We want to sell a small run of research robots to university groups working on household help: a wheeled base with a robot arm and a hand that fetches things in offices and kitchenettes. The test job is a full mug, about 80 mm across, standing 500 mm in from the edge of a 900 mm worktop. It picks that up, drives it to the sink and pours it out. It should hold 1.8 kg in the hand and be able to move its elbow aside without moving the mug. Students will stand right next to it, so the arm has to give way when someone pushes it. If power goes, the base must stay upright, the mug must stay gripped and the arm may settle but not crash down. One stop button has to stop everything.

It's for dry indoor use: 750 mm doorways, turning round in a 1 m corridor, 15 mm sills, 1 in 12 ramps, 2 m/s on the flat and an hour of mixed work per charge. Keep it under 170 kg for our tail lift. The labs bring two 12 V computers (346 x 298 x 53 mm, 90 W, and 190 x 300 x 134 mm, 150 W) and a laser scanner (155 x 153 x 185 mm, 24 V, 20 W) that needs a clear 180 degrees ahead. Their other tools have an 89 mm round body with a male M86 x 1.25 thread, so the arm has to take those too.

We'll build 12 a year. I'd like parts and shop time under $60,000 each, and there's no money for hard tooling. We've got an ordinary prototype machine shop with mills, lathes, welding and sheet metal, and the usual suppliers nearby for forgings, mouldings, extrusions, castings, gears, printed plastics, rubber, circuit boards and plating.

## Design

**What the mug and the building ask for**

- Reach: the front caster can swing out to 421 mm ahead of the axle (308 + 38 + 75). With the shoulder 46 mm ahead, the mug is 421 + 500 − 46 = 875 mm out. From a shoulder 1,103 mm high it is about 153 mm down, so 888 mm away.
- Ramp: at 170 kg, 170 × 9.81 × 0.083 × 0.24 / 2 = 17 N m a wheel.
- Sill: 170 × 9.81 × 0.083 / 2 = 69 N m a wheel, for a moment.
- Grip: 1.8 kg weighs 17.7 N.

**A base that stands without power**

1. Two driven wheels turn the robot on the spot. A balancing base would be shorter, but it falls over in a power cut and moves when the arm pushes. So a swivel caster stands in front and a sprung one behind.
2. The rear spring presses with 9.7 N/mm × 28 mm = 270 N. With the caster's wheel swung forward that acts 204 mm behind the axle, which gives 55 N m. The scanner ahead adds 12 N m, and the arm's foot and turret, 46 mm ahead, about 8 N m. An arm held straight back needs about 68 N m. The spring's 28 mm of travel also passes the sill.
3. Tyres are 480 mm. Over a 15 mm sill they need a push of 0.37 of the weight; 200 mm wheels would need 0.62, close to the limit of grip.
4. Each wheel has a 1.9 N m servo motor and a 24 to 1 helical gearbox: 46 N m rated, 120 N m peak. At 2 m/s the motor turns at about 1,900 rpm. Shorted motors alone would let the robot creep on a ramp, where each has to hold 17 / 24 = 0.7 N m. So each has a spring-applied brake of 1.3 N m, which holds 31 N m at the wheel. The brakes take up the room between the motors, and the inertial unit sits in a corner of the chassis.
5. The larger computer's 346 mm sets the bay at 354 mm between two 20 mm uprights. These are pocketed to save mass. Over the tyres the robot is 644 mm wide.
6. The scanner's centre is 260 mm ahead of the axle, in front of the fenders, so they don't cut its half circle.

**An arm that gives way**

7. Six axes place a mug; a seventh lets the elbow move aside. Links of 550 and 300 mm, 60 mm to the tool face and 135 mm to the grasp make 1,045 mm.
8. Wire ropes drive six axes. Strain-wave gears of 100 to 1 are compact, but the hand would feel (100 / 28.25)² = 12.5 times the rotor inertia that it feels at our shoulder. Six bought gear sets also weigh on the cost aim, while pulleys are lathe work.
9. Two motors share shoulder pitch and upper-arm roll through a rope differential, so both lift. The elbow's motor sits in the shoulder. At the elbow its stator and rotor alone would add 0.383 × 9.81 × 0.55 = 2.1 N m, all the margin that pitch has.
10. Four identical 1.25 N m motors serve yaw, shoulder and elbow, and one controller design serves all seven axes. Both choices follow from the cost aim, though the shoulder's two motors will need longer stators than the rest.
11. Every rope circuit has a tensioner: split drums, clamped step rings in the shoulder's differential, or hollow adjusting screws in the wrist and fingertips. The elbow's two stages share one split pinion.

**Torque, axis by axis**

| Axis | Needed, N m | Rated, N m | Peak, N m |
|---|---|---|---|
| Yaw, on the ramp | 6 | 52.5 | 77 |
| Pitch, arm straight out | about 68.5 (estimate) | 70.6 | 160 |
| Upper-arm roll, elbow square | a little more than the elbow | 42 | 95 |
| Elbow | 13.6 for hand and load, plus the forearm | 22.4 | 29 |
| Wrist roll and pitch | 4.7, plus the head | 5.8 | 11.6 |
| Tool roll, load 50 mm off axis | 0.9 | 2.2 | 2.7 |

The hand is taken as 1.2 kg. Roll and pitch share two motors in the shoulder and two in the wrist, so their ratings are not there at once. With the forearm at 45° and the wrist bent square, one wrist motor needs at least 4.7 × 1.41 / 2 = 3.3 N m at the joint, against 2.9 rated and 5.8 at peak. The head, about 0.9 kg at 30 mm, adds 0.3 N m and brings this to 5.0 × 1.41 / 2 = 3.5 N m. With the upper arm level and the elbow square to one side, pitch and roll torque together come to at least the 68.5 N m of the straight arm, 13.6 or more of it in roll. One shoulder motor then needs 54.9 / 2 + 13.6 / 1.2 = 38.8 N m at its input pulley, against 35.3 rated and 80 at peak. With the elbow bent 60° to the side instead, and a forearm as heavy as the elbow's rated 22.4 N m can hold, it needs (68.5 − 22.4) / 2 + 22.4 × (0.5 / 2 + 0.87 / 1.2) = 44.9 N m. The yaw bearings (80 × 100) sit 42 mm apart: 160 N m / 0.042 m = 3.8 kN, against 15 kN.

Rope pulls at peak torque:

- Shoulder: 80 N m / 84 mm = 952 N on a 2 mm rope that breaks at 2,900 N, a factor of 3.0.
- Yaw: 77 / 0.1188 = 648 N against 2,050 N, 3.2.
- Elbow: 29 / 0.0396 / 2 strands = 366 N against 1,150 N, 3.1.
- Shoulder differential: 95 / 0.040 / 2 = 1,190 N against 2,900 N, 2.4.

**A hand that keeps hold**

12. Three fingers, two of which swing round the palm, grip round and flat things. An 80 mm mug against the palm pad has its centre 95 + 40 = 135 mm from the tool face.
13. Each finger has a motor and a worm with a lead angle of 4.9°. It is meant to hold without current, which a spur gear would not. Wrapped round the mug, a fingertip presses at a lever of about 75 mm: 1.8 N m / 0.075 m = 24 N. The thumb and the opposed pair press equally, 48 N in all, and at a friction of 0.5 they hold 24 N. A pinch with the very ends has 1.8 / 0.129 = 14 N a side and holds only 14 N, short of 17.7 N. Pinching 1.8 kg takes 17.7 × 0.129 = 2.3 N m, nearly the whole peak of 2.4, and so calls for stronger finger motors, unless the buyer is content to have heavy things wrapped; that is still to be asked.
14. The hand has the labs' M86 × 1.25 thread, and the arm carries the ring that takes it. The 2 mm locating pin is in the hand and its hole in the flange, since a pin in the flange would keep off every tool without a hole for it.

**Power and stopping**

15. Four 12 V, 17 Ah lead batteries in series give 48 V (816 Wh) for the arm and, through converters, for computers and scanner. Two 72 V packs feed the wheels.
16. The stop button has two contacts. One opens the main contactor and disables the wheel amplifiers, which then short their motors and let the wheel brakes close. The other cuts the arm's supply and lays a resistor across its motors, so the arm is braked as it sinks. Holding brakes for the arm would be seven more parts to buy, and those of wrist and tool would add mass where pitch has none to spare.
17. Leads with 48 V and CAN run from a board in the arm's base to the yaw's controller and, through the hollow yaw spindle, to the shoulder's two. From one of these a lead goes on through a trunnion to the elbow's. Wrist and hand have their own fused lead, which passes up the wrist's inner shaft and along its pitch axis, where it only twists.

**Making twelve a year without hard tooling**

- Chassis and wheels: A356, sand-cast and machined. Patterns are cheap, and a welded chassis would need straightening before its faces were milled.
- Deck, top plate, uprights and arm plates: 6061, laser-cut, then drilled or milled.
- Tray, shelves, straps and base cover: 5052 sheet, laser-cut and bent.
- Pulleys, flanges and round housings: mostly 6061, turned. Square housings: 6061, milled.
- Highly loaded small pieces: 7075.
- Split pinions, the capstans of yaw and shoulder, and the arm's motor shafts: stainless 303, turned.
- Wheel gears and axles: 42CrMo4; the gears are hobbed and hardened.
- Shoulder covers: PA12, printed from powder and painted. At 24 of each a year a mould never pays.
- Fenders and wheel shields: ABS, formed hot.
- Bought: motors, bearings, ropes, tyres, casters, batteries, converters, switches, connectors and fasteners.

**Order of assembly and service**

1. Fit amplifiers, relays and traction packs to the chassis, then deck and uprights.
2. Build both gearboxes with their motors, bolt them on and add fenders and wheels.
3. Add tray, casters, scanner, top plate and pendant.
4. Build the yaw drive on the arm's base floor. Build the shoulder between its side plates, on the platform and yaw spindle, and join it to the base's top. Set this on the floor, wind the yaw's ropes and bolt the base down.
5. Lay the leads through base and shoulder, close their covers and slide in the shelves.
6. Add upper arm, elbow, wrist and hand, threading leads as the work goes on, and test the stop circuit.

For service the base cover comes off on four latches and the forearm shell in two halves, which lays the yaw's and the wrist's ropes open.

**Check against the brief**

- Mug at 888 mm: met, 1,045 mm.
- 1.8 kg in the hand: missed as a continuous load in every pose, since the worst ones take a wrist motor about 20 % and a shoulder motor up to 27 % over their ratings, though well inside their peaks. Longer stators must bring the shoulder's two motors to 1.75 N m and the wrist's two to 0.4 N m, a tenth above 1.25 × 44.9 / 35.3 = 1.59 and 0.3 × 3.5 / 2.9 = 0.36, with the peaks held where they are for the ropes' sake. Shoulder covers and forearm must grow to take them, and the wrist's added mass and length then have to be counted in pitch. With the arm straight out it isn't shown: pitch has only 3 % in hand on an estimate, so the arm's moment has to be summed over its pieces. The elbow has 22.4 − 13.6 = 8.8 N m left for forearm and head; theirs belongs in the same sum and is to be tested. A pinch with the fingertips falls short too, as point 13 shows.
- 80 mm mug: met, the knuckles stand 100 mm apart and the fingers' inner links open flat.
- Pouring out: met in its motion, tool roll turns the mug 172° either way. The hand's splash sleeve has yet to be designed.
- Elbow free to move aside: met, seven axes.
- Gives way when pushed: to be tested. The fingers don't; their worms lock.
- Power cut: at rest on the flat the base stands by estimate, since the rear spring, the scanner and the arm's foot and turret give 55 + 12 + 8 = 75 N m against the arm's 68. The arm's summed moment must confirm this. On a ramp the robot's own weight leans back too; this must be worked out from its centre of mass. On the move its wheel brakes close as they do for the stop button, so whether it stays upright from 2 m/s is to be tested too. Finger hold and the arm's sinking speed are to be tested.
- One stop button: met by the circuit, and on a ramp the brakes hold 31 N m a wheel against the 17 needed. A stop from 2 m/s has to be tested for tipping. With the brakes closed, a robot without power takes a push of about 2 × 31 / 0.24 = 260 N to move.
- 750 mm doorway: met, 644 mm.
- 1 m corridor: met, about 850 mm swept with the arm tucked in.
- 1 in 12 ramp, 2 m/s: met on torque (17 of 46 N m) and speed (80 of 175 rpm at the wheel).
- 15 mm sill: the driven wheels have the torque. The rear caster's 75 mm wheel needs a push of 1.33 times its load to climb it, so this is to be tested.
- 170 kg: met by calculation. The design mass is 135 kg, but a sum over the pieces comes nearer 154 kg. The longer stators and their rotors add only about 0.4 kg, housings aside. The robot is to be weighed.
- One hour: to be tested. The labs' two computers, the arm's own, router and scanner take 276 W before the arm moves. Lead batteries give about 60 % of their rating in an hour, here 490 Wh, so the arm's mean draw must be set against the rest.
- Computers, scanner and tool thread: met. The flange has no pin, so a tool without a hole for one seats on it too.
- $60,000: not costed; parts and shop hours have yet to be priced. Rope drives, repeated motors and controllers, and processes without hard tools serve it.

Still open: most small drums are only 15 to 18 rope diameters across, so ropes are wearing parts. A worn one could let the arm fall, so a bending test on these drums must set the hours after which each is changed. Finger tendons fall to a factor of about 1.7 at peak torque. They must be of the wrist's 0.53 mm rope, which breaks at 225 N instead of 125 N; the thicker knuckle pin that this needs has to be worked out. Fingers have no breakaway clutch. Next to students each needs one, unless the buyer agrees to do without, and there is no answer on that yet. To free a caught hand without power, each worm's shaft has a slot for a 3 mm screwdriver in its outer end, and the cover in front of it a 3.5 mm hole. The arm has no seals, so it must be kept out of the sink, and for pouring the hand needs a splash sleeve, which isn't in the model yet.

The model that follows doesn't have the longer stators, the thicker tendons or the splash sleeve yet. All three hold up its release, as do the sums and questions left open above; the rope test and the others named above must be done before the first robot goes out.

design.py (build123d, millimetres) builds the pieces and their assembly, and ends with product, the parts list, where each made piece names the folder of its shop programs. Its other words: bodies: what moves as one, the first standing still; joins: how the copies of a body hold; joints: a tree, each at 0 in the pose drawn; stops: copies that meet at the end of a range; couples: gears, screws, belts and cables; rolls: how it runs on the floor; springs: their two ends; cables: drawn only; order: each copy with the way it comes from, and how far; show: about six seconds of the product at work; along: threaded on before the wire is fixed; yearly: how many are made in a year; spec: the ratings, loads, sizes and flows of such a product; drives: what moves each axis; tools: tool points with their payload. Part 1 of 6:

FILE: design.py
"""HERB: a two-wheeled base with a front caster, a seven-axis cable-driven arm and a three-fingered hand."""

import math
from collections import defaultdict
from contextlib import contextmanager
from functools import cache

from build123d import *


# ---------------------------------------------------------------- patterns

X, Y, Z = Vector(1, 0, 0), Vector(0, 1, 0), Vector(0, 0, 1)
FLIP, HALF_TURN, ALONG_Y, ALONG_X = Rot(180, 0, 0), Rot(0, 0, 180), Rot(-90, 0, 0), Rot(0, 90, 0)
LOW = (Align.CENTER, Align.CENTER, Align.MIN)


def polar(radius, angle, centre=(0, 0)):
    return centre[0] + radius * math.cos(math.radians(angle)), centre[1] + radius * math.sin(math.radians(angle))


def circle_of(diameter, count, first=0):
    return [polar(diameter / 2, first + 360 * k / count) for k in range(count)]


def subtended(chord, radius):
    return 2 * math.degrees(math.asin(chord / 2 / radius))


def corners(x, y, centre=(0, 0)):
    return [(centre[0] + i * x, centre[1] + j * y) for i in (-1, 1) for j in (-1, 1)]


def spot(point, way):
    """The mouth of a hole; its z points out of the material."""
    return Location(Plane(origin=point, z_dir=way))


def spots(points, z, way=1):
    return [spot((x, y, z), Z * way) for x, y in points]


def radial(diameter, z, angles):
    return [spot((*polar(diameter / 2, a), z), (*polar(1, a), 0)) for a in angles]


def sunk(places, depth):
    return [place * Pos(0, 0, -depth) for place in places]


def within(frame, places):
    return [frame * place for place in places]


# ---------------------------------------------------------------- sizes: wheeled base

TYRE_D, TYRE_W, TRACK, RIM_D, RIM_LIP_D = 480, 90, 554, 356, 384  # 100/65-14 tyre on a 14 inch rim with 14 mm flanges
BEAD_GRIP = 1  # the tyre's wired beads are this much under their seat all round, and the air presses them as far into the flanges
RIM_IN, RIM_OUT, DISC_FACE, HUB_IN, HUB_OUT, AXLE_END = 240, 314, 300, 272, 294, 307  # along the axle, from the middle
SPOKES, SPOKE_ANGLE, TRIM_FROM, TRIM_TO, TRIM_W = 5, 26, 66, 166, 40
RIM_BOLTS = spots(circle_of(346, 2 * SPOKES), RIM_IN - 4, -1)  # split rim
HUB_D, HUB_FLANGE_Z, HUB_TAPER = 40, HUB_IN + 5, (24.8, 22.6)  # the nut draws the hub on to a taper of 1 in 10
HUB_BOLTS = spots(circle_of(52, SPOKES, 36), HUB_IN, -1)
VALVE, VALVE_R = Rot(0, 0, 180 / SPOKES) * Location(Plane((RIM_D / 2, 0, 272), Z, X)), 150  # an angled stem, reached through the disc
AXLE_Z = TYRE_D / 2
SIDES = [turn * Location(Plane.YZ) * Pos(0, AXLE_Z) for turn in (Pos(), HALF_TURN)]  # z runs outward along the axle
FRAME_X, CHASSIS_Y, CHASSIS_Z, DECK_Z, DECK_T, DRAFT = 197, 165, 122, 208, 6, 2
CHASSIS_TOP, CHASSIS_FLOOR = DECK_Z - DECK_T, CHASSIS_Z + 7
DECK_BOLTS = spots(corners(189, 140) + corners(60, 155), DECK_Z)
PACK_Z, PACK_Y = 85, 82
PACK_LEAD_AT, PACK_RELAY_AT, PACK_RELAY_BOLTS, DECK_CABLE_AT = (120, PACK_Y), (150, PACK_Y), [(0, -28), (0, 28)], (0, 125)
PACK_BOLTS = corners(150, 45)
AMPLIFIER_AT, AMPLIFIER_BOLTS, INERTIAL_AT, INERTIAL_BOLTS = (0, 84), [(-82, 0), (82, 0)], (-130, 82), [(0, -24), (0, 24)]
HELIX, FAST_GEARS, SLOW_GEARS = 15, (1, 20, 96), (1.5, 17, 85)  # module and teeth: 24 to 1
FAST_Z, FAST_W, SLOW_Z, SLOW_W, GEAR_HUB_Z = 211, 12, 225, 18, 213
GEAR_KEY_Z = (GEAR_HUB_Z + SLOW_Z + SLOW_W) / 2
CASE_FLOOR, CASE_TOP, LID_TOP = 209, 245, 257
WHEEL_MOTOR_AT, WHEEL_MOTOR_D = (0, -76), 66
FAST_SPAN, SLOW_SPAN = (m * (a + b) / 2 / math.cos(math.radians(HELIX)) for m, a, b in (FAST_GEARS, SLOW_GEARS))
LAY_DROP = (SLOW_SPAN**2 - FAST_SPAN**2 + WHEEL_MOTOR_AT[1] ** 2) / (2 * WHEEL_MOTOR_AT[1])
LAY_AT = (math.sqrt(SLOW_SPAN**2 - LAY_DROP**2), LAY_DROP)
GEAR_ROOM, CASE_WALL = [((0, 0), 69.5), (LAY_AT, 52.5), (WHEEL_MOTOR_AT, 42)], 12
CASE_BOLTS = [polar(GEAR_ROOM[k][1] + CASE_WALL / 2, a, GEAR_ROOM[k][0]) for k, a in ((0, 45), (0, 110), (0, 170), (1, -5), (1, -60), (2, 205))]
WHEEL_MOTOR_BOLTS = spots([polar(27, a, WHEEL_MOTOR_AT) for a in (45, 135, 225, 315)], CASE_FLOOR - 5.5)
SHIELD_R, SHIELD_OUT, SHIELD_FOOT_R, FENDER_DROP, FENDER_T = 249, 246, 178, 45, 3
FENDER_R, FENDER_IN, FENDER_OUT, FENDER_LEAN = SHIELD_R + 0.1, 238, 256, 6.5  # its outer edge leans out toward the top
FENDER_BOLTS = spots([polar(190, a) for a in (62, 90, 118)], FRAME_X + FENDER_T)
UPRIGHT_W, UPRIGHT_T, PLATE_D, PLATE_Z, PLATE_T = 232, 20, 600, 745, 15
BAY_X, UPRIGHT_TOP = FRAME_X - UPRIGHT_T, PLATE_Z - PLATE_T
UPRIGHT_ENDS = [(side * (FRAME_X - UPRIGHT_T / 2), y) for side in (-1, 1) for y in (-100, 0, 100)]
TRAY_FRONT, TRAY_BACK, TRAY_T, GUSSET_LOW, GUSSET_HIGH = -350, -80, 4, 66, 112
TRAY_Z, TRAY_X = DECK_Z + TRAY_T, BAY_X - 1  # shims take up what the folding leaves, here and at the battery bars
TRAY_BOLTS = spots(corners(130, 22, (0, -118)), TRAY_Z)
GUSSET_BOLTS = [spot((side * (TRAY_X - TRAY_T), -106, DECK_Z + z), X * -side) for side in (-1, 1) for z in (40, 80)]
CASTER_AT, CASTER_D, CASTER_W, CASTER_H, CASTER_TRAIL, CASTER_ANGLE = (0, -308), 150, 32, 188, 38, -8
CASTER_BOLTS = corners(40, 30, CASTER_AT)
TAIL_AT, TAIL_D, TAIL_TRAIL, TAIL_SEAT, TAIL_TRAVEL = (0, 232), 75, 28, 100, (0, 28)
TAIL_BOLTS, TAIL_FLANGE_Z, TAIL_TOP, TAIL_SPRING = corners(26, 26, TAIL_AT), CHASSIS_TOP - 6, 226, (4, 30, 10, 124)  # wire, mean diameter, turns, free length
RISER_AT, RISER_SIZE = (0, -273), (200, 154, 70)
RISER_BOLTS, SCANNER_BOLTS = corners(86, 63, RISER_AT), corners(60, 20, (0, -228))
SCANNER_Z, SCANNER_FRONT, SCANNER_SIZE = TRAY_Z + RISER_SIZE[2], -338, (155, 153, 185)
SCANNER_SIDE_BOLTS = [spot((SCANNER_SIZE[0] / 2, -223, z), X) for z in (57, 134)]
SHELF_Z, SHELF_T, SHELF_Y, SHELF_LIP, SHELF_GROOVE = (329, 545), 3, 112, 24, (6, 4)  # the shelves slide in grooves of the uprights, the upper one from the front
SHELF_BACK, EDGE_X = UPRIGHT_W / 2 + SHELF_T, FRAME_X - UPRIGHT_T / 2
SHELF_BOLTS = [spot((side * EDGE_X, SHELF_BACK, -16), Y) for side in (-1, 1)]
SHELF_HOLES = corners(167, 20)
BATTERY_SIZE, STRAP_T, BATTERY_PAD_T, BAR_Z = (76, 181, 167), 2, 4, 630
STRAP_H, BATTERY_PLAY = BATTERY_SIZE[2] + STRAP_T + 0.8 * BATTERY_PAD_T, 2  # over the terminal cover; the pad is squeezed by a fifth, and foam fills the play
POLE_X, POLE_Y, POLE_Z = 23, BATTERY_SIZE[1] / 2 - 11, BATTERY_SIZE[2] - 6  # M5 terminals
BATTERY_X = [(k - 1.5) * BATTERY_SIZE[0] for k in range(4)]
BAR_BOLTS = [spot((side * (TRAY_X - STRAP_T), -106, 0), X * -side) for side in (-1, 1)]
LEAD_X, FUSE_BOLTS = BATTERY_X[-1] + POLE_X, spots([(side * (BATTERY_SIZE[0] / 2 - POLE_X), POLE_Y) for side in (-1, 1)], POLE_Z + 1)
CLIP_BOLTS = [Location(Plane((side * (LEAD_X - 11), -SHELF_Y - 1, -16), X * side, -Y)) for side in (-1, 1)]
GREY_PC_AT, GREY_PC_SIZE, BLACK_PC_AT, BLACK_PC_SIZE = (0, -19), (346, 298, 53), (-2, -20), (190, 300, 134)
BLACK_PC_Z, ROUTER_AT = SHELF_Z[0] + GREY_PC_SIZE[2], (8, -146)
BRACKET_T, BRACKET_LEG, BRACKET_HOLE = 2, 28, 17
PC_BRACKETS = [Pos(*BLACK_PC_AT, BLACK_PC_Z) * turn * Pos(BLACK_PC_SIZE[0] / 2, 0) for turn in (Pos(), HALF_TURN)]
BRACKET_FOOT, BRACKET_WALL = spot((BRACKET_HOLE, 0, BRACKET_T), Z), spot((BRACKET_T, 0, BRACKET_HOLE), X)
GUARD_X, GUARD_Y, GUARD_H, GUARD_T = 185, (104, 228), 175, 4
GUARD_BRACKETS = [Pos(0, 150, PLATE_Z) * turn * Pos(GUARD_T - GUARD_X, 0) for turn in (Pos(), HALF_TURN)]
POWER_UNITS = {"Converter 24 V": (-85, 0), "Converter 12 V": (85, 0), "Contactor": (-85, 70), "Fuse block": (85, 70), "Main switch": (95, 135), "Charge panel": (-95, 135)}
POWER_BOLTS = [(-56, 0), (56, 0)]
PENDANT, PENDANT_SIZE, PENDANT_LID = Pos(FRAME_X, -24, 583) * Location(Plane.YZ), (86, 152, 50), 8
PENDANT_BOARD_AT, PENDANT_PLUGS = (0, -34), [(22, 4), (-13, 18), (-2, 18), (9, 18)]  # on the board: supply and three buttons
PENDANT_BOLTS, PENDANT_BOARD_BOLTS = corners(35, 68), corners(27, 22, PENDANT_BOARD_AT)
PENDANT_SOCKET = spot((0, PENDANT_SIZE[1] / 2, PENDANT_SIZE[2] / 2), Y)
PENDANT_SIDE_BOLTS = [spot((side * PENDANT_SIZE[0] / 2, y, 18), X * side) for side in (-1, 1) for y in (-50, 0, 50)]
TIE_W, TIE_T, PENDANT_TIE_Z, GUARD_TIE_Z = 3.6, 1.2, 613, (207, 232)
STOP_AT, BUTTONS = (17, 48), {"Green button": (-22, 44), "Black button": (-22, 16), "Amber button": (14, 14)}
LAMPS = {colour: [(x, -10 - 12 * row) for row in range(5)] for colour, x in (("Green", -17), ("Amber", -2), ("Red", 13))}

# ---------------------------------------------------------------- sizes: arm

YAW, PITCH, ROLL, BEND, WRIST_ROLL, WRIST_PITCH, TOOL_ROLL, GRASP = 109, 84, -32, 110, 26, -88, 127, 80
YAW_LIMIT, PITCH_LIMIT, ROLL_LIMIT, BEND_LIMITS, WRIST_ROLL_LIMITS, WRIST_PITCH_LIMIT, TOOL_ROLL_LIMIT = 150, 113, 157, (-50, 180), (-273, 71), 90, 172  # at the stops
ARM_AT, ADAPTER_T, SHOULDER_H, UPPER_ARM, ELBOW_OFFSET, FOREARM, TOOL_FACE = (0, -46), 12, 346, 550, 45, 300, 60
BASE = Pos(*ARM_AT, PLATE_Z + ADAPTER_T)
SPINDLE = BASE * Rot(0, 0, 180 + YAW)
TURRET = SPINDLE * Pos(0, 0, SHOULDER_H)
CARRIER = TURRET * Rot(0, PITCH, 0)
UPPER = CARRIER * Rot(0, 0, ROLL)
ELBOW = UPPER * Pos(ELBOW_OFFSET, 0, UPPER_ARM) * Rot(0, BEND, 0)
FORE = ELBOW * Pos(-ELBOW_OFFSET, 0, 0)
SPIDER = FORE * Pos(0, 0, FOREARM) * Rot(0, 0, WRIST_ROLL)
HEAD = SPIDER * Rot(0, WRIST_PITCH, 0)
TOOL = HEAD * Rot(0, 0, TOOL_ROLL)
HAND = TOOL * Pos(0, 0, TOOL_FACE)

BEARINGS = {  # bore, outside, width
    "683": (3, 7, 3), "694": (4, 11, 4), "688": (8, 16, 5), "6700": (10, 15, 4), "6800": (10, 19, 5), "6900": (10, 22, 6), "6901": (12, 24, 6), "6802": (15, 24, 5),
    "6002": (15, 32, 9), "6805": (25, 37, 7), "6205": (25, 52, 15), "25x41": (25, 41, 8), "30x42": (30, 42, 7), "50x65": (50, 65, 7), "80x100": (80, 100, 10),
}
PRESS, SHRINK, SEAT = 0.02, 0.08, 0.01  # interference on the diameter: small pins, large seats, a k5 seat
RUN, BOND, PILOT = 0.05, 0.05, 0.15  # play on the diameter: running fits, retaining compound, large pilots
STATORS = {"Large": (70, 51, 18, 5, 40), "Wrist": (38, 21, 26, 3, 10), "Tool": (38, 21, 14, 3, 10)}  # outside, inside, stack, end winding, rotor bore
MOTOR_D, MOTOR_L, MOTOR_PILOT, MOTOR_STACK_Z, MOTOR_SEAT_Z, MOTOR_SHAFT_END = 80, 40, 30, -32.5, -48, 44.5
MOTOR_BOLTS, BELL_BOLTS = [polar(31, a) for a in (60, 143, -143, -60)], circle_of(75, 3)
WIDE_BOLTS = [polar(31, a) for a in (85, 143, -143, -85)]  # a second pattern, which straddles the shoulder's reducer pulley
CONTROLLER_D, CONTROLLER_H, CONTROLLER_BOARD_D, BOARD_T, CAP_D, CAP_PITCH, CUP_DEPTH = 34.4, 18, 32.6, 1.6, 36, 1.5, 24
STACK_AT, STACK_PITCH, STACK_BASE_H, STACK_SOCKET_H = (0, -9.5), 1.27, 2.5, 4.5  # the header and socket between a controller's boards
STACK_PINS = [((k - 2.5) * STACK_PITCH, side * STACK_PITCH / 2) for k in range(6) for side in (-1, 1)]
BOARD_GAP, BUS_Z = STACK_BASE_H + STACK_SOCKET_H, -12.5  # their mated height; where the bus comes in, behind the boards
LOGIC_Z, POWER_Z = -1 - BOARD_T, -1 - BOARD_T - BOARD_GAP  # the boards' faces that look at each other
PHASE_AT, PHASE_HOLE, PHASE_WIRE = (12, 0), 5, 1.5  # where the three phase leads, 0.5 mm2 in PTFE, pass from a controller to its stator
PINION_D, PINION_BORE, PINION_L, PINION_Z, PINION_ANCHOR, SOCKET_D = 16, 9, 20, 0, 18.3, 19  # of yaw and elbow; a pinion starts inside its motor's pilot
CAGE_H, YAW_CAGE_H, CAGE_GRIP, REDUCER_D, REDUCER_W, REDUCER_SPAN, REDUCER_RECESS = 30, 38, 4, 76, 34, 69, 2
CAPSTAN_D, CAPSTAN_BORE, CAPSTAN_PITCH, CAPSTAN_HALF_L, CAPSTAN_ANCHOR, CAPSTAN_NUT_H = 24, 14, 1.5, 20, 8.5, 7  # the yaw's, split like the pinions; its ropes end this far from the split
SHOULDER_PINION_D, SHOULDER_REDUCER_D, SHOULDER_RECESS, SHOULDER_CAPSTAN_D, SHOULDER_ANCHOR = 20, 112, 10, 30, 9.3  # the shoulder's stages carry the most, and are the largest
PINION_ROOM = SHOULDER_PINION_D + 4  # round the pinion and its rope
FAST_CABLE, SLOW_CABLE, SHOULDER_CABLES, CROSSING_CABLE = 0.9, 1.6, (1, 2), 2  # a fifteenth of their pulleys at most
ROPE_ENDS = {0.4: (0.9, 1.6), 0.53: (0.7, 1.3), 0.8: (1.1, 2.1), 0.9: (1.1, 2.1), 1: (1.2, 2.1), 1.2: (1.4, 2.6), 1.6: (1.8, 3.3), 2: (2.3, 4.2)}  # by rope: the hole that it passes, the pocket for the ball behind
ROPE_BREAKS = {0.4: 125, 0.53: 225, 0.8: 520, 0.9: 650, 1: 800, 1.2: 1150, 1.6: 2050, 2: 2900}  # by rope: the least breaking load that it is bought to, N
ADJUSTER_L, ADJUSTER_OUT = 8, 1.8  # a hollow M3 screw under a rope's ball; screwed out, it takes up 4 mm
BUSH_D, DIMPLE = 11, 1.5  # the bush round a controller's leads; how far a set screw enters its shaft

BASE_R, BASE_REAR, BASE_H, BASE_T, COVER_T = 140, 219, 150, 10, 1.5
FOOT_BOLTS = corners(95, 90, (45, 0))  # M10
POSTS = [polar(130, a) for a in (110, 180, 250)]
REAR_BOLTS = [spot((BASE_REAR, y, z), X) for y in (-120, 0, 120) for z in (BASE_T / 2, BASE_H - BASE_T / 2)]
PLUGS = [spot((BASE_REAR, y, z), X) for y, z in ((-106, 66), (-106, 43), (-106, 20), (104, 46), (104, 22))]
BASE_SWITCH, ACCESS_AT = spot((BASE_REAR, 112, 72), X), (158, -92)
LATCHES = [Location(Plane((BASE_REAR - BASE_T / 2, side * BASE_R, z), X, Y * side)) for side in (-1, 1) for z in (22, 120)]
LATCH_BOLTS = spots([(-64, 0), (-22, 0)], 1.5)
HOUSING_BOLTS, SPINDLE_BOLTS, SPINDLE_Z = circle_of(121, 6, 30), circle_of(70, 6), (96, 153)
YAW_PULLEY_D, YAW_REDUCER_AT, YAW_REDUCER_Z, YAW_SPLIT_Z, YAW_SPAN, YAW_MOTOR_ANGLE = 236, (134, 0), 11.5, 83.5, 58, -56  # 42 to 1
STOP_R, STOP_POST_D, STOP_POST_L, STOP_SLEEVE_D, STOP_SLEEVE_L = 105, 16, 30, 24, 16  # a padded post on the yaw pulley meets two that hang from the base's top
YAW_STOPS = [polar(STOP_R, 180 + side * (YAW_LIMIT + subtended((STOP_POST_D + STOP_SLEEVE_D) / 2, STOP_R))) for side in (-1, 1)]
YAW_MOTOR_AT = polar(YAW_SPAN, YAW_MOTOR_ANGLE, YAW_REDUCER_AT)
YAW_CAGE = Pos(*YAW_MOTOR_AT, BASE_T) * Rot(0, 0, YAW_MOTOR_ANGLE + 180)
SAFETY_AT, SAFETY_SIZE, SAFETY_BOLTS, ARM_PC_AT, ARM_PC_BOLTS = (45, 55), (110, 70), corners(50, 30), (-15, -34), corners(40, 36)
SAFETY_PLUGS = {"inlet": (42, 20), "near": (-25, -21), "far": (-2, -26), "yaw": (34, -26), "stop": (46, -14), "switch": (46, -2), "computer": (-42, -16), "pendant": (-30, 29), "wrist": (16, -26)}

PLATFORM_D, PLATFORM_T, SLOT_Y, SIDE_T, SIDE_R = 274, 12, 62, 12, 84
PLATFORM_Z = SPINDLE_Z[1] + PLATFORM_T - SHOULDER_H
SIDE_BOLTS = [(x, SLOT_Y + SIDE_T / 2) for x in (-68, 0, 68)]
SHOULDER_REDUCER_AT, SHOULDER_REDUCER_Z, SHOULDER_MOTOR_ANGLE, SIDE_CABLE_AT = (26, 99.5), 67.5, 149, (51, 166)  # on the side plate, whose y points down
SHOULDER_MOTOR_AT = polar(REDUCER_SPAN, SHOULDER_MOTOR_ANGLE, SHOULDER_REDUCER_AT)
SHOULDER_CAGE = Pos(*SHOULDER_MOTOR_AT, SLOT_Y + SIDE_T) * Rot(0, 0, SHOULDER_MOTOR_ANGLE + 180)
ROLL_STEPS, ROLL_RATIO, STEP_GAP, INPUT_DRUM_R = (39, 41, 43, 45), 3 / 5, 0.3, 83  # radii: a step for each of the four crossing ropes, and the drum that the capstan drives, 28.25 to 1
INPUT_STEPS = [(r + CROSSING_CABLE / 2) / ROLL_RATIO - CROSSING_CABLE / 2 for r in ROLL_STEPS]
STEP_Y, STEP_Z = ([r + STEP_GAP for r in radii] for radii in (ROLL_STEPS, INPUT_STEPS))  # where each step begins, on an input and on the roll pulley
CROSSINGS, CROSSING_WRAP = ((-1, 1), (1, 1), (-1, -1), (1, -1)), 190  # by step: the side whose rope lies on it, and its sense round the roll pulley; its wrap at mid roll
INPUT_Y, INPUT_DRUM_Y, INPUT_WEB_Y, INPUT_RIM_R = (STEP_Y[1], 61.4), STEP_Y[3] + CROSSING_CABLE, (48.3, 51.4), 70.5  # the drum is wide enough for pitch and roll together, 6 turns of the capstan
INPUT_ANCHORS = [polar(INPUT_STEPS[2] + 1.3, 170), polar(INPUT_STEPS[3] + 0.3, 180)]  # both inputs are alike; the far one takes its ropes on the first and third steps, the near one on the others
SHOULDER_SPLIT_Y, SHOULDER_BEARING_Y, SHOULDER_BOSS_D = 54, 66.5, 44
STEP_RING_R, STEP_RING_BOLT_R, STEP_RING_SWING = (46, 65), 55.5, 16  # the two small steps are a ring of their own: turned and clamped, it tensions its input's two crossing ropes
STEP_RING_BOLTS, STEP_RING_KEYHOLES, STEP_RING_RELIEF = circle_of(2 * STEP_RING_BOLT_R, 5), (174, 102), (63.2, 1)  # the relief clears the elbow's motor
SKIRT_Z, CHEEK_R, SEAM_Y, CHEEK_Y, SHELL_T = (-186, -126), 87.5, 105, 178, 3
CHEEK_ROWS = [(SEAM_Y, 84, 82, -186, 6), (132, 80, 76, -184, 14), (156, 75, 68, -178, 20), (172, 68, 56, -170, 24), (CHEEK_Y, 60, 44, -162, 22)]  # y, half width, top, bottom, corner
TURRET_COVER_BOLTS = [spot((CHEEK_R, side * (SLOT_Y + SIDE_T / 2), -60), X) for side in (-1, 1)]
PAD_AT, PAD_D, PAD_H = (110, 0), 40, 30  # the rubber buffers that the upper arm comes down on
CARRIER_D, CARRIER_FLAT, CARRIER_TOP, NOSE_Z, ROLL_NECK_L = 80, 38, 39, (44, 100), 8
ROLL_STOP_R = 36.3  # the head of a screw in the roll pulley meets two in the carrier
ROLL_STOPS = spots([polar(ROLL_STOP_R, side * (ROLL_LIMIT + subtended(7, ROLL_STOP_R))) for side in (-1, 1)], CARRIER_TOP)
ROLL_LUG = spot((ROLL_STOP_R, 0, NOSE_Z[0]), -Z)
ELBOW_MOTOR = Location(Plane((16.5, 0, -6), -Z, -X))
TUBE_D, TUBE_WALL, TUBE_Z, FLANGE_D, GUIDE_Z = 84, 2, (108, 460), 116, 250
PAD_Z = -(PAD_AT[0] + PAD_D / 2) * math.tan(math.radians(PITCH_LIMIT - 90)) - TUBE_D / 2 / math.cos(math.radians(PITCH_LIMIT - 90)) - PAD_H
EYELET_ANGLE, DUCT_Z, DUCT_WALL, FENCE_Y = 90, (24, GUIDE_Z - 4), 1.2, 12  # the long ropes leave their pinion at this angle, so they twist by the roll alone
EYELETS, BUS_WAY = circle_of(16, 2, EYELET_ANGLE), polar(12.4, EYELET_ANGLE + 90)
FLANGE_BOLTS = circle_of(100, 12, 15)
TUBE_ROOT_BOLTS, TUBE_END_BOLTS = radial(TUBE_D, 120, (20, 110, 200, 290)), radial(TUBE_D, 449, (45, 135, 225, 315))
ELBOW_AT, COVER_END, ELBOW_R, COVER_END_R, FORK_Y, FORK_OUT = (ELBOW_OFFSET, UPPER_ARM), (2, 501), 43, 33, 30, 37
IDLER_AT, IDLER_ANCHORS = (0, 493), (15, 18)  # a hub's two strands are wound side by side from its inner end
IDLER_D, IDLER_W, IDLER_HUB_D, IDLER_END, ELBOW_PULLEY_D, LONG_CABLE, ELBOW_CABLE = 73, 11.5, 18, 29.7, 78, FAST_CABLE, 1.2  # 18 to 1
ELBOW_STRANDS, ELBOW_STOP_R, AXLE_SCREW = (23, 26.5), 32, Rot(0, 210, 0)  # two strands each way; a pin in each cheek runs in a groove of its pulley
IDLER_SPAN, COVER_SPAN = (math.dist(ELBOW_AT, at) for at in (IDLER_AT, COVER_END))
IDLER_ANGLE, COVER_ANGLE = (math.degrees(math.atan2(z - UPPER_ARM, x - ELBOW_OFFSET)) for x, z in (IDLER_AT, COVER_END))
ELBOW_COVERS = [Location(Plane((ELBOW_OFFSET, side * FORK_OUT, UPPER_ARM), (polar(1, COVER_ANGLE)[0], 0, polar(1, COVER_ANGLE)[1]), Y * side)) for side in (1, -1)]
ELBOW_COVER_T = 4
ELBOW_STOPS = [Pos(ELBOW_OFFSET, 0, UPPER_ARM) * Rot(0, sum(BEND_LIMITS) / 2, 0) * spot((ELBOW_STOP_R, side * FORK_OUT, 0), Y * side) for side in (1, -1)]
ELBOW_COVER_BOLTS = spots([polar(31, a) for a in (55, 110, 155, -155, -110, -55)] + [polar(23, a, (COVER_SPAN, 0)) for a in (80, -80)], ELBOW_COVER_T)
YOKE_Y, YOKE_R, YOKE_TOP = 21, 34, 62
ELBOW_PULLEY_BOLTS, YOKE_BOLTS = circle_of(48, 3), corners(20, 16)

FOREARM_D, BLOCK_D, COUPLING_Z, BLOCK_Z, SHELL_Z, WRIST_NOSE_Z = 88, 92, 72, (114, 158), (150, 249), 232
WRIST_MOTORS, WRIST_REDUCERS, WRIST_POSTS = [(0, 24), (0, -24)], [(28, 0), (-28, 0)], circle_of(72, 4, 45)
BLOCK_PINS = circle_of(78, 2, 27)  # dowels that keep the wrist motors' two bearings in line
WRIST_SEAT_Z, WRIST_STACK_Z = 104, 118
COUPLING_BOLTS = radial(FOREARM_D, 76, (-20, 20, 160, 200))
SHELL_ARC, SHELL_BOLTS = 179, [radial(FOREARM_D, z, (-70, 70)) for z in (154, 238)]  # of one half shell: into the motor block, into the nose
WRIST_PINION_D, WRIST_REDUCER_D, WRIST_CAPSTAN_D, DRUM_D, WRIST_CABLES = 8, 26, 12, 39, (0.53, 0.8, 1)  # 9.7 to 1; both stages have two strands each way, wound side by side
WRIST_PINION_Z, WRIST_PINION_L, WRIST_REDUCER_Z, DRUM_Z, DRUM_SCREW_Z = 173, 8, (160, 179), 185.5, 189
WRIST_SHAFT_ANCHORS, WRIST_HALF_ANCHORS = (158.8, 160.5), (5, 6.7)
DRUM_ROPE_Z, SLEEVE_ROPE_Z, DRUM_ANCHORS = 200.5, 215.5, (120, 180)  # the middle of the second stages; the angles at which their fixed strands end
DRUM_ADJUSTERS, SLEEVE_ADJUSTERS = ([Rot(0, 0, a) * Location(Plane((0, 15, z), Y, X)) for a in (90, 270)] for z in (190, 226))  # one for each of the other two strands
WRIST_STEPS, WRIST_STEP_END, SLEEVE_Z, SLEEVE_TOP = (17, 20), 23.5, 209, 275  # a step for each way, so that the ropes cross apart
WRIST_STEP_AT, WRIST_SHOULDER = (r + STEP_GAP for r in WRIST_STEPS)
SPIDER_R, SPIDER_FLAT, SPIDER_FACE, LUG_X, LUG_T, NOSE_TOP = 23, 16.5, 16.8, 22, 4, 268
WRIST_STOP_R, LUG_BOLTS = 13.3, [spot((LUG_X + LUG_T, y, -2), X) for y in (-5, 5)]  # a pin in the spider runs in a groove of the pitch arm; its lug meets a pin in the nose
NOSE_PIN_AT = polar(LUG_X + LUG_T / 2, sum(WRIST_ROLL_LIMITS) / 2 + 180)
PITCH_ARM_Y, PITCH_PLATE_Y, PITCH_ARM_R = (28, 41), 33, 14
PITCH_ADJUSTERS = within(ALONG_Y, spots(circle_of(2 * WRIST_STEPS[0] + 1.4, 2, 15), PITCH_PLATE_Y))
HAND_D, HEAD_Z, HEAD_TOP, TOOL_GEARS, TOOL_SHIFT, TOOL_GEAR_Z = 89, 38, 51.5, (0.5, 11, 164), 0.4, 48  # 14.9 to 1
TOOL_MOTOR_AT, TOOL_MOTOR_W, TOOL_SEAT_Z = (0, -TOOL_GEARS[0] * sum(TOOL_GEARS[1:]) / 2), 44, 4.5
TOOL_MOTOR_BOLTS, PITCH_ARM_BOLTS, TOOL_GEAR_BOLTS = corners(17, 17, TOOL_MOTOR_AT), [(-9, 34), (9, 34)], circle_of(46, 3, 30)
KEEPER_T, TOOL_STOP_R = 2.5, 25  # a ring clamps the crossed roller bearing; a pin in the tool gear runs in a groove of the head plate
KEEPER_BOLTS = spots([polar(24.3, -45 + 54 * k) for k in range(6)], HEAD_Z - KEEPER_T, -1)
HAND_THREAD, HAND_PITCH, HAND_PIN_AT = 86, 1.25, (-40, 0)  # M86 x 1.25 hand mount

HAND_H, HAND_ROOF, SPREAD_Y, KNUCKLE, LINK_L, TIP_L, TIP_SET, FINGER_W, KNUCKLE_W = 56, 49, 25, (50, 90), 70, 59, 33, 20, 24
FINGER_FOOT, FINGER_TOP, PALM_SIZE, PALM_Z = 56.5, 85, (52, 74), (85.5, 93)
WORM_MODULE, WORM_TEETH, WORM_D, WORM_X, WORM_L, WORM_WHEEL_W = 0.8, 32, 9.4, 43, 12, 5  # one worm a finger and no breakaway clutch
THRUST_L = 3.5  # at each end a wall and a thrust bearing keep the worm's 190 N off the motor
THRUST_X = (WORM_X - THRUST_L, WORM_X + WORM_L + THRUST_L + RUN)
WORM_Z = KNUCKLE[1] - (WORM_D + WORM_MODULE * WORM_TEETH) / 2
WORM_COVER, WORM_COVER_SIZE = Location(Plane((KNUCKLE[0] + 14, 0, WORM_Z), Y, X)), (23.5, 11, 1)
WORM_COVER_BOLTS = spots([(-8.5, 0), (8.5, 0)], WORM_COVER_SIZE[2])
TENDON, TENDON_DRUM_D, TENDON_Y = 0.4, 6, (6, 3.9)  # two strands close the fingertip and two open it; each pair shares its holes and its balls
TIP_RATIO = (TENDON_DRUM_D + TENDON) / (FINGER_W + TENDON)
TRACK_W, TRACK_DEPTH, TRACK_LEAN = 3, 5, 15  # a groove in the fingertip carries the closing pair's track on round the pivot, to its anchor
TRACK_END, TIP_ADJUSTER_X = ((FINGER_W + TRACK_W) / 2, 0), 15.5  # the opening pair ends in an adjuster, which tensions both pairs
TIP_ADJUSTER_AT, ADJUSTER_WELL = (TIP_ADJUSTER_X, TENDON_Y[1]), (7, 3.5)  # its head lies sunk, with room for a nut driver
TIP_ADJUSTER = spots([TIP_ADJUSTER_AT], FINGER_W / 2 - ADJUSTER_WELL[1] - 1.2)  # its thread starts in the cone of that well
SPREAD_GEARS, SPREAD_GEAR_Z, SPREAD_GEAR_W = (0.8, 20, 24), 44, 4.5
IDLER_Y = SPREAD_GEARS[0] * SPREAD_GEARS[1] / 2
IDLER_X = math.sqrt((SPREAD_GEARS[0] * sum(SPREAD_GEARS[1:]) / 2) ** 2 - (SPREAD_Y - IDLER_Y) ** 2)
GEAR_PLATE_Z, GEAR_PLATE_BOLTS, SPREAD_MOTOR_BOLTS = 40, [(22, 12), (-22, -12)], [(IDLER_X + x, -IDLER_Y) for x in (-5, 5)]
THUMB_BOLTS, THUMB_WIRE, PALM_BOLTS, HAND_BOARD_Z = [(14, 0), (32, 0)], (-3.2, 0), [(10, 0), (21, 0)], 4.5
HAND_PLUGS = circle_of(58, 4, 180)  # thumb, lower finger, spread, upper finger

# ---------------------------------------------------------------- features

PITCHES = {2: 0.4, 2.5: 0.45, 3: 0.5, 4: 0.7, 5: 0.8, 6: 1, 8: 1.25, 10: 1.5, 16: 2}
CLEARANCES = {2: 2.4, 2.5: 2.9, 3: 3.4, 4: 4.5, 5: 5.5, 6: 6.6, 8: 9, 10: 11}
CAP_HEADS = {2: 3.8, 2.5: 4.5, 3: 5.5, 4: 7, 5: 8.5, 6: 10, 8: 13, 10: 16}
COUNTERBORES = {2: 4.4, 2.5: 5.2, 3: 6.5, 4: 7.9, 5: 9.5, 6: 11, 8: 15, 10: 18}
DRILL_POINT = 0.3  # of the diameter


def outline(points, plane=Plane.XY):
    return plane * Face(Wire.make_polygon([(*p, 0) for p in points]))


def section(start, outside, bore=(), edge=0.5):
    """Half section of a round piece from z = start. A step is (diameter, end) or, for a cone, (diameter, diameter, end). Outer corners are chamfered."""

    def run(steps):
        points, z = [], start
        for *d, end in steps:
            points += [(d[0] / 2, z), (d[-1] / 2, end)]
            z = end
        return points

    ring = run(outside) + run(bore or [(0, outside[-1][-1])])[::-1]
    ring = [Vector(p) for p, before in zip(ring, ring[-1:] + ring) if p != before]
    points = []
    for before, p, after in zip(ring[-1:] + ring, ring, ring[1:] + ring[:1]):
        a, b = before - p, after - p
        size = edge if min(a.length, b.length) >= 3 * edge else min(edge, 0.3) if min(a.length, b.length) >= 0.95 else 0
        square = p.X > 0 and abs(a.dot(b)) < 1e-6 and b.cross(a).Z > 0
        points += [p + a.normalized() * size, p + b.normalized() * size] if square and size else [p]
    return outline([(p.X, p.Y) for p in points], Plane.XZ)


def round_tool(points):
    return Solid.revolve(outline(points, Plane.XZ), 360, Axis.Z)


def drilled(d, depth, point=False):
    return round_tool([(0, 0), (d / 2, 0), (d / 2, -depth), (0, -depth - point * DRILL_POINT * d)])


def reamed(d, depth):
    """A blind reamed hole, drilled a millimetre deeper."""
    core = d - 0.2
    return round_tool([(0, 0), (d / 2, 0), (d / 2, -depth), (core / 2, -depth), (core / 2, -depth - 1), (0, -depth - 1 - DRILL_POINT * core)])


def tapped(m, depth, above=0.6):
    """A blind tapped hole, drilled two pitches deeper."""
    core, deep = round(m - PITCHES[m] + 0.001, 2 if m == 2.5 else 1), depth + 2 * PITCHES[m]
    return round_tool([(0, above), (m / 2, above), (m / 2, -depth), (core / 2, -depth), (core / 2, -deep), (0, -deep - DRILL_POINT * core)])


def clear(m, depth):
    return drilled(CLEARANCES[m], depth)


def counterbored(m, depth, above):
    """A clearance hole below the head's seat and a counterbore above it."""
    r, big = CLEARANCES[m] / 2, COUNTERBORES[m] / 2
    return round_tool([(0, above), (big, above), (big, 0), (r, 0), (r, -depth), (0, -depth)])


def countersunk(m, depth):
    r, big = CLEARANCES[m] / 2, 1.12 * m  # ISO 10642 head
    return round_tool([(0, 0), (big, 0), (r, r - big), (r, -depth), (0, -depth)])


def seat(bearing, relief=1.0, above=0.0):
    """An H7 seat with a lead-in, and a relief that leaves a shoulder for the outer ring alone."""
    bore, d, width = BEARINGS[bearing]
    r, inner = d / 2, round(d - (d - bore) / 3) / 2
    mouth = [(0, above), (r, above)] if above else [(0, 0), (r + 0.3, 0), (r, -0.3)]
    return round_tool(mouth + [(r, -width), (inner, -width), (inner, -width - relief), (0, -width - relief)])


def cut(tool, places):
    add([place * tool for place in places], mode=Mode.SUBTRACT)


def rope_holes(rope, d, levels, angles, depth):
    """Each rope passes its drum's rim into a hollow, and its ball, which is larger than the hole, bears on the rim from behind."""
    cut(drilled(ROPE_ENDS[rope][0], depth), [radial(d, z, [angle])[0] for z, angle in zip(levels, angles)])


def anchor(rope, through, pocket):
    """A rope's hole, and from its far end the pocket on whose floor the ball bears."""
    hole, ball = ROPE_ENDS[rope]
    return round_tool([(0, 0), (ball / 2, 0), (ball / 2, -pocket), (hole / 2, -pocket - DRILL_POINT * (ball - hole)), (hole / 2, -through), (0, -through)])


def cross_anchors(rope, d, levels, angles):
    """Anchors across a small drum: the pocket is drilled from the far side and stops short of the skin."""
    skin = round(0.6 * ROPE_ENDS[rope][1], 1)
    cut(anchor(rope, d, d - skin), [radial(d, z, [angle + 180])[0] for z, angle in zip(levels, angles)])


def adjuster_hole(rope, place, through):
    cut(tapped(3, ADJUSTER_L - 1), [place])
    cut(drilled(ROPE_ENDS[rope][0], through), [place])


def arc_slot(radius, swing, width, depth, middle=0):
    """A slot down from z = 0, in which a pin that is 0.6 narrower swings so far between the ends."""
    half = swing / 2 - math.degrees(0.3 / radius)
    with BuildSketch() as slot:
        SlotArc(Edge.make_three_point_arc(*(polar(radius, middle + a) for a in (-half, 0, half))), width)
    return Solid.extrude(slot.sketch.face(), -Z * depth)


def dimple(d, z, angle):
    """The pocket in a shaft that a set screw's point enters."""
    cut(drilled(4.1, DIMPLE - 0.3, True), radial(d, z, [angle]))


def belt_line(circles):
    """The closed line of arcs and tangents round circles (centre, radius), given anticlockwise."""
    normals = []
    for (a, ra), (b, rb) in zip(circles, circles[1:] + circles[:1]):
        normals.append(math.degrees(math.atan2(b[1] - a[1], b[0] - a[0]) - math.acos((ra - rb) / math.dist(a, b))))
    edges = []
    for k, ((c, r), (n, rn)) in enumerate(zip(circles, circles[1:] + circles[:1])):
        first, last = normals[k - 1], normals[k]
        edges.append(Edge.make_three_point_arc(*(polar(r, a, c) for a in (first, first + (last - first) % 360 / 2, last))))
        edges.append(Edge.make_line(polar(r, last, c), polar(rn, last, n)))
    return Wire(edges)


def hull(circles, grow=0.0):
    return Face(belt_line([(c, r + grow) for c, r in circles]))


def folded(points, thickness, radius):
    """Section of a strip along a line of square bends; the metal lies to the left of the line."""
    line = [Vector(p) for p in points]
    left = [Z.cross((b - a).normalized()) for a, b in zip(line, line[1:])]
    other = [p + (a if (a - b).length < 1e-6 else a + b) * thickness for p, a, b in zip(line, left[:1] + left, left + left[-1:])]
    face = Face(Wire.make_polygon(line + other[::-1]))
    for k in range(1, len(line) - 1):
        inside, outside = (other[k], line[k]) if left[k - 1].cross(left[k]).Z > 0 else (line[k], other[k])
        for corner, r in ((outside, radius + thickness), (inside, radius)):
            face = face.fillet_2d(r, [face.vertices().sort_by_distance(corner)[0]])
    return face


def teeth(module, count, start, width, helix=0.0, shift=0.0, backlash=0.06):
    """Involute teeth of 20 degrees; halfway along, one tooth is centred on +x."""
    lean, normal = math.radians(helix), math.radians(20)
    pitch, pressure = module * count / 2 / math.cos(lean), math.atan(math.tan(normal) / math.cos(lean))
    base, tip, root = pitch * math.cos(pressure), pitch + module * (1 + shift), pitch - module * (1.25 - shift)
    involute = lambda a: math.tan(a) - a
    half = (math.pi / 2 + 2 * shift * math.tan(normal)) / count - backlash / 2 / pitch + involute(pressure)
    low = max(base, root)
    flank = [(r, math.degrees(half - involute(math.acos(min(base / r, 1))))) for r in (low, low + 0.4 * (tip - low), tip)]
    twist, edges = math.degrees(width * math.tan(lean) / pitch), []
    for k in range(count):
        a, step = 360 * k / count - twist / 2, 360 / count
        rise, fall = [polar(r, a - h) for r, h in flank], [polar(r, a + h) for r, h in flank[::-1]]
        edges += [Edge.make_three_point_arc(*rise), Edge.make_three_point_arc(rise[-1], polar(tip, a), fall[0]), Edge.make_three_point_arc(*fall)]
        gap = [polar(root, a + flank[0][1]), polar(root, a + step / 2), polar(root, a + step - flank[0][1])]
        edges.append(Edge.make_three_point_arc(*gap))
        if base > root:
            edges += [Edge.make_line(fall[-1], gap[0]), Edge.make_line(polar(root, a - flank[0][1]), rise[0])]
    face = Pos(0, 0, start) * Face(Wire(edges))
    return Solid.extrude_linear_with_rotation(face, (0, 0, start), (0, 0, width), twist) if helix else Solid.extrude(face, Z * width)


def meshed(centre, count, turn, other_centre, other_count):
    """The turn at which the other wheel's gap meets this wheel's tooth."""
    way = math.degrees(math.atan2(other_centre[1] - centre[1], other_centre[0] - centre[0]))
    return way + 180 - 180 / other_count - (turn - way) * count / other_count


KEYS = {18: (6, 3.5, 2.8), 24: (6, 3.5, 2.8), 28: (8, 4, 3.3), 11: (4, 2.5, 1.8), 12: (4, 2.5, 1.8)}  # DIN 6885 by shaft: width, depth in shaft and hub


def keyway(d, start, length):
    width, _, depth = KEYS[d]
    return Solid.make_box(d / 2 + depth, width, length, Plane((0, -width / 2, start)))


def key_place(d, z):
    return Location(Plane((d / 2 - KEYS[d][1], 0, z), Z, X))


def keyseat(width, length):
    return Solid.extrude(hull([((width / 2 - length / 2, 0), width / 2), ((length / 2 - width / 2, 0), width / 2)]), Z * (width if width <= 6 else width - 1))


def block(size, at=(0, 0, 0), corner=0.0):
    """A block that stands on the point at, with round upright corners."""
    face = Face.make_rect(*size[:2])
    return Pos(*at) * Solid.extrude(face.fillet_2d(corner, face.vertices()) if corner else face, Z * size[2])


def rod(d, start, end, at=(0, 0)):
    return Solid.make_cylinder(d / 2, end - start, Plane((*at, start)))


def centre_hole(d, z, way=1):
    """A lathe centre of 60 degrees in the end at z."""
    cut(round_tool([(0, 0), (d / 2, 0), (0, -d / 2 / math.tan(math.radians(30)))]), spots([(0, 0)], z, way))


def turned(start, outside, bore=(), edge=0.5, centre=None):
    """A piece that is nothing but its section; centre is the size and the end (1 or -1) of a centre hole."""
    with BuildPart() as piece:
        revolve(section(start, outside, bore, edge), Axis.Z)
        if centre:
            centre_hole(centre[0], outside[-1][-1] if centre[1] > 0 else start, centre[1])
    return piece.part


# ---------------------------------------------------------------- standard parts


def socket(across, top, depth):
    return Solid.extrude(Pos(0, 0, top) * outline(circle_of(across / math.cos(math.pi / 6), 6)), -Z * depth)


@cache
def make_screw(kind, m, length):
    r, tip, button = m / 2, 0.12 * m, (0.95 if m < 6 else 0.875) * m
    shank = [(0, -length), (r - tip, -length), (r, tip - length)]
    head, top = {
        "Cap": ([(r, 0), (CAP_HEADS[m] / 2, 0), (CAP_HEADS[m] / 2, m)], m),
        "Button": ([(r, 0), (button, 0), (button, 0.08 * m), (0.84 * button, 0.3 * m), (0.42 * m, 0.55 * m)], 0.55 * m),
        "Flat": ([(r, -0.62 * m), (1.12 * m, 0)], 0),
        "Set": ([(r, 0)], 0),
    }[kind]
    with BuildPart() as screw:
        revolve(outline(shank + head + [(0, top)], Plane.XZ), Axis.Z)
        add(socket({"Cap": 0.8, "Set": 0.5}.get(kind, 0.62) * m, top, 0.4 * m), mode=Mode.SUBTRACT)
    return screw.part


@cache
def make_bearing_ring(size, outer):
    bore, d, width = BEARINGS[size]
    land = bore + 0.32 * (d - bore)
    return turned(0, [(d, width)], [(land + 0.3, width)], 0.3) if outer else turned(0, [(land, width)], [(bore, width)], 0.2)


def make_nut(m, across, height):
    with BuildPart() as nut:
        add(socket(across, height, height))
        Hole(m / 2)
    return nut.part


def make_ring(bore, d, height):
    return turned(0, [(d, height)], [(bore, height)] if bore else (), 0)


def make_bush(d, length):
    return make_ring(d - 2, d, length)


def make_dowel(d, length):
    return turned(0, [(d, length)], edge=0.3)


def make_rope_adjuster():
    with BuildPart() as adjuster:
        add([rod(3, -ADJUSTER_L, 0), socket(4.5, 2.5, 2.5)])
        cut(anchor(1, ADJUSTER_L + 2.5, 1.2), spots([(0, 0)], 2.5))
    return adjuster.part


def make_rope_eyelet():
    return turned(0, [(5, 8)], [(3.4, 2, 3), (2, 5), (2, 3.4, 8)], 0)


def make_key(width, length):
    with BuildPart() as key:
        add(keyseat(width, length))
    return key.part


def make_cable_loop(small, large, span, d):
    """One wire rope, from a pinion at the origin to a pulley on +x. It is wound on both, ends in an anchor of each, and pulls one way; drawn as a closed loop."""
    line = belt_line([((0, 0), (small + d) / 2), ((span, 0), (large + d) / 2)])
    with BuildPart() as cable:
        with BuildSketch(Plane(line @ 0, z_dir=line % 0)):
            Circle(d / 2)
        sweep(path=line)
    return cable.part

# ---------------------------------------------------------------- pieces: wheeled base


def chassis_room():
    """The inside of the casting, which narrows downward and goes round four bosses."""
    with BuildSketch(Plane.XY.offset(CHASSIS_TOP)) as mouth:
        RectangleRounded(2 * FRAME_X - 30, 2 * CHASSIS_Y - 16, 16)
        with Locations([(p.position.X, p.position.Y * 1.01) for p in DECK_BOLTS[4:]]):
            Circle(9, mode=Mode.SUBTRACT)
        fillet([v for v in mouth.vertices() if abs(v.X) < 100], 8)
    room = Solid.extrude_taper(mouth.sketch.face(), Z * (CHASSIS_FLOOR - CHASSIS_TOP), DRAFT)
    return room.fillet(2.5, room.faces().sort_by(Axis.Z)[0].edges())


def chassis_outside(half_length, top):
    inset = lambda z: CHASSIS_Y - (CHASSIS_TOP - z) * math.tan(math.radians(DRAFT))
    side = outline([(-inset(CHASSIS_Z), CHASSIS_Z), (inset(CHASSIS_Z), CHASSIS_Z), (inset(top), top), (-inset(top), top)], Plane.YZ.offset(-half_length))
    return Solid.extrude(side, X * 2 * half_length)


def make_chassis():
    with BuildPart() as chassis:
        add(chassis_outside(FRAME_X, CHASSIS_TOP))
        add(chassis_room(), mode=Mode.SUBTRACT)
        for side, turn in zip(SIDES, (Pos(), HALF_TURN)):
            cut(drilled(WHEEL_MOTOR_D + 2, 20), within(side, spots([WHEEL_MOTOR_AT], FRAME_X)))
            cut(drilled(6, 20), within(side, spots(CASE_BOLTS[3:], FRAME_X)))
            cut(drilled(5, 7), within(turn * Pos(0, PACK_Y), spots(PACK_BOLTS, CHASSIS_FLOOR)))
            cut(drilled(4, 7), within(turn * Pos(*AMPLIFIER_AT), spots(AMPLIFIER_BOLTS, CHASSIS_FLOOR)) + within(turn * Pos(*PACK_RELAY_AT), spots(PACK_RELAY_BOLTS, CHASSIS_FLOOR)))
            cut(drilled(13, 7), within(turn, spots([PACK_LEAD_AT], CHASSIS_FLOOR)))
        cut(drilled(4, 7), within(Pos(*INERTIAL_AT), spots(INERTIAL_BOLTS, CHASSIS_FLOOR)))
        cut(tapped(6, 14), sunk(DECK_BOLTS, DECK_T))
    return chassis.part


def make_deck():
    with BuildPart() as deck:
        add(block((2 * FRAME_X, 2 * CHASSIS_Y, DECK_T), (0, 0, CHASSIS_TOP), 3))
        extrude(Pos(0, 0, CHASSIS_TOP) * hull([((-70, 150), 12), ((70, 150), 12), (TAIL_BOLTS[3], 12), (TAIL_BOLTS[1], 12)]), DECK_T)
        cut(countersunk(6, DECK_T), DECK_BOLTS + spots(TAIL_BOLTS, DECK_Z))
        cut(countersunk(6, DECK_T), spots(UPRIGHT_ENDS, CHASSIS_TOP, -1))
        cut(drilled(6, DECK_T), sunk(TRAY_BOLTS, TRAY_T))
        for at in POWER_UNITS.values():
            cut(drilled(4, DECK_T), within(Pos(*at), spots(POWER_BOLTS, DECK_Z)))
        cut(drilled(30, DECK_T), spots([DECK_CABLE_AT], DECK_Z))  # cable way
        cut(drilled(26, DECK_T), spots([TAIL_AT], DECK_Z))
        cut(block((92, 62, DECK_T), (0, 0, CHASSIS_TOP), 12), [Pos(*POWER_UNITS[f"Converter {volts} V"]) for volts in (12, 24)])  # hand holes to the wheel motors' plugs
    return deck.part


def make_traction_pack():
    with BuildPart() as pack:
        add(block((372, 2 * PACK_Y - 6, CHASSIS_Z - PACK_Z), corner=14))
        chamfer(pack.edges().group_by(Axis.Z)[0], 6)
        cut(counterbored(5, 13, 24), spots(PACK_BOLTS, 24, -1))
    return pack.part


def flanged_box(size, bolts, m, fins=0):
    """A bought unit in a box on a 3 mm flange, which has two screw holes."""
    reach = [max(2 * abs(p[k]) + 12 for p in bolts) for k in (0, 1)]
    with BuildPart() as unit:
        add(block((max(size[0], reach[0]), max(size[1], reach[1]), 3), corner=3))
        add(block(size, corner=2))
        cut(block((size[0], 3, 6), (0, 0, size[2] - 6)), [Pos(0, (k - (fins - 1) / 2) * 8) for k in range(fins)])
        cut(clear(m, 3), spots(bolts, 3))
    return unit.part


def make_wheel_amplifier():
    return flanged_box((148, 84, 30), AMPLIFIER_BOLTS, 4, 9)


def make_inertial_unit():
    return flanged_box((50, 36, 34), INERTIAL_BOLTS, 4)


def make_converter(height):
    return flanged_box((98, 70, height), POWER_BOLTS, 4, 7)


def make_contactor():
    return flanged_box((64, 50, 66), POWER_BOLTS, 4)


def make_fuse_block():
    return flanged_box((96, 46, 32), POWER_BOLTS, 4)


def make_main_switch():
    with BuildPart() as switch:
        add([flanged_box((56, 40, 34), POWER_BOLTS, 4), spot((0, 20, 19), Y) * block((26, 8, 14), corner=3)])
    return switch.part


def make_pack_relay():
    return flanged_box((44, 44, 46), PACK_RELAY_BOLTS, 4)


def make_charge_panel():
    with BuildPart() as inlet:
        add(flanged_box((84, 40, 34), POWER_BOLTS, 4))
        cut(drilled(20, 14), [spot((x, 20, 19), Y) for x in (-20, 20)])
    return inlet.part


def gear_room():
    return [GEAR_ROOM[0], GEAR_ROOM[2], GEAR_ROOM[1]]


def make_gearbox_case():
    with BuildPart() as case:
        extrude(Pos(0, 0, FRAME_X) * hull(gear_room(), CASE_WALL), CASE_TOP - FRAME_X)
        extrude(Pos(0, 0, CASE_FLOOR) * hull(gear_room()), CASE_TOP - CASE_FLOOR, mode=Mode.SUBTRACT)
        cut(seat("6002"), spots([(0, 0), LAY_AT], CASE_FLOOR))
        cut(drilled(36, 12), spots([WHEEL_MOTOR_AT], CASE_FLOOR))  # the motor's pilot
        cut(counterbored(5, 7, 5.5), WHEEL_MOTOR_BOLTS)
        cut(clear(6, 48), spots(CASE_BOLTS, CASE_TOP))
    return case.part


def make_gearbox_lid():
    with BuildPart() as lid:
        extrude(Pos(0, 0, CASE_TOP) * hull(gear_room(), CASE_WALL), LID_TOP - CASE_TOP)
        extrude(Pos(0, 0, CASE_TOP - 1.5) * hull(gear_room(), -0.03), 1.5)  # spigot
        add(rod(66, LID_TOP, 270))
        cut(seat("6205", 3.5, 1.5), spots([(0, 0)], CASE_TOP, -1))
        cut(seat("6002", 1, 1.5), spots([LAY_AT], CASE_TOP, -1))
        cut(drilled(40, 7), spots([(0, 0)], 270))  # lip seal
        cut(clear(6, 12), spots(CASE_BOLTS, LID_TOP))
    return lid.part


def make_wheel_motor():
    with BuildPart() as motor:
        revolve(section(15, [(52, 70), (WHEEL_MOTOR_D, FRAME_X), (36, FRAME_X + 3)], [(0, 160), (11.2, FRAME_X + 3)]), Axis.Z)  # the brake is its first 30 mm
        cut(drilled(5, 12), spots([(p.position.X, p.position.Y - WHEEL_MOTOR_AT[1]) for p in WHEEL_MOTOR_BOLTS], FRAME_X))
    return motor.part


def make_wheel_motor_shaft():
    with BuildPart() as shaft:
        revolve(section(160.1, [(11, FRAME_X + 3.1), (14, FAST_Z), (11 - PRESS, FAST_Z + FAST_W)]), Axis.Z)
        cut(keyseat(4, 10), [key_place(11, FAST_Z + FAST_W / 2)])
    return shaft.part


def make_motor_pinion():  # keyed straight on the motor's shaft, without a coupling
    with BuildPart() as pinion:
        add(teeth(FAST_GEARS[0], FAST_GEARS[1], FAST_Z, FAST_W, HELIX))
        add([rod(11, FAST_Z, FAST_Z + FAST_W), keyway(11, FAST_Z, FAST_W)], mode=Mode.SUBTRACT)
    return pinion.part


def make_lay_gear():
    with BuildPart() as gear:
        add(teeth(FAST_GEARS[0], FAST_GEARS[2], FAST_Z, FAST_W, -HELIX))
        add(rod(20, CASE_FLOOR, FAST_Z))
        add([rod(18, CASE_FLOOR, SLOW_Z), keyway(18, CASE_FLOOR, SLOW_Z - CASE_FLOOR)], mode=Mode.SUBTRACT)
    return gear.part


def make_layshaft():
    with BuildPart() as shaft:
        revolve(section(200, [(15, CASE_FLOOR), (18 + PRESS, FAST_Z + FAST_W), (22, SLOW_Z + SLOW_W), (19, CASE_TOP), (15, 254)]), Axis.Z)
        add(teeth(SLOW_GEARS[0], SLOW_GEARS[1], SLOW_Z, SLOW_W, -HELIX))
        cut(keyseat(6, 10), [key_place(18, FAST_Z + FAST_W / 2)])
    return shaft.part


def make_axle_gear():
    with BuildPart() as gear:
        add(teeth(SLOW_GEARS[0], SLOW_GEARS[2], SLOW_Z, SLOW_W, HELIX))
        add(rod(44, GEAR_HUB_Z, SLOW_Z))
        add([rod(28, GEAR_HUB_Z, CASE_TOP), keyway(28, GEAR_HUB_Z, CASE_TOP - GEAR_HUB_Z)], mode=Mode.SUBTRACT)
        cut(drilled(24, SLOW_W), spots(circle_of(82, 6, 30), SLOW_Z + SLOW_W))
    return gear.part
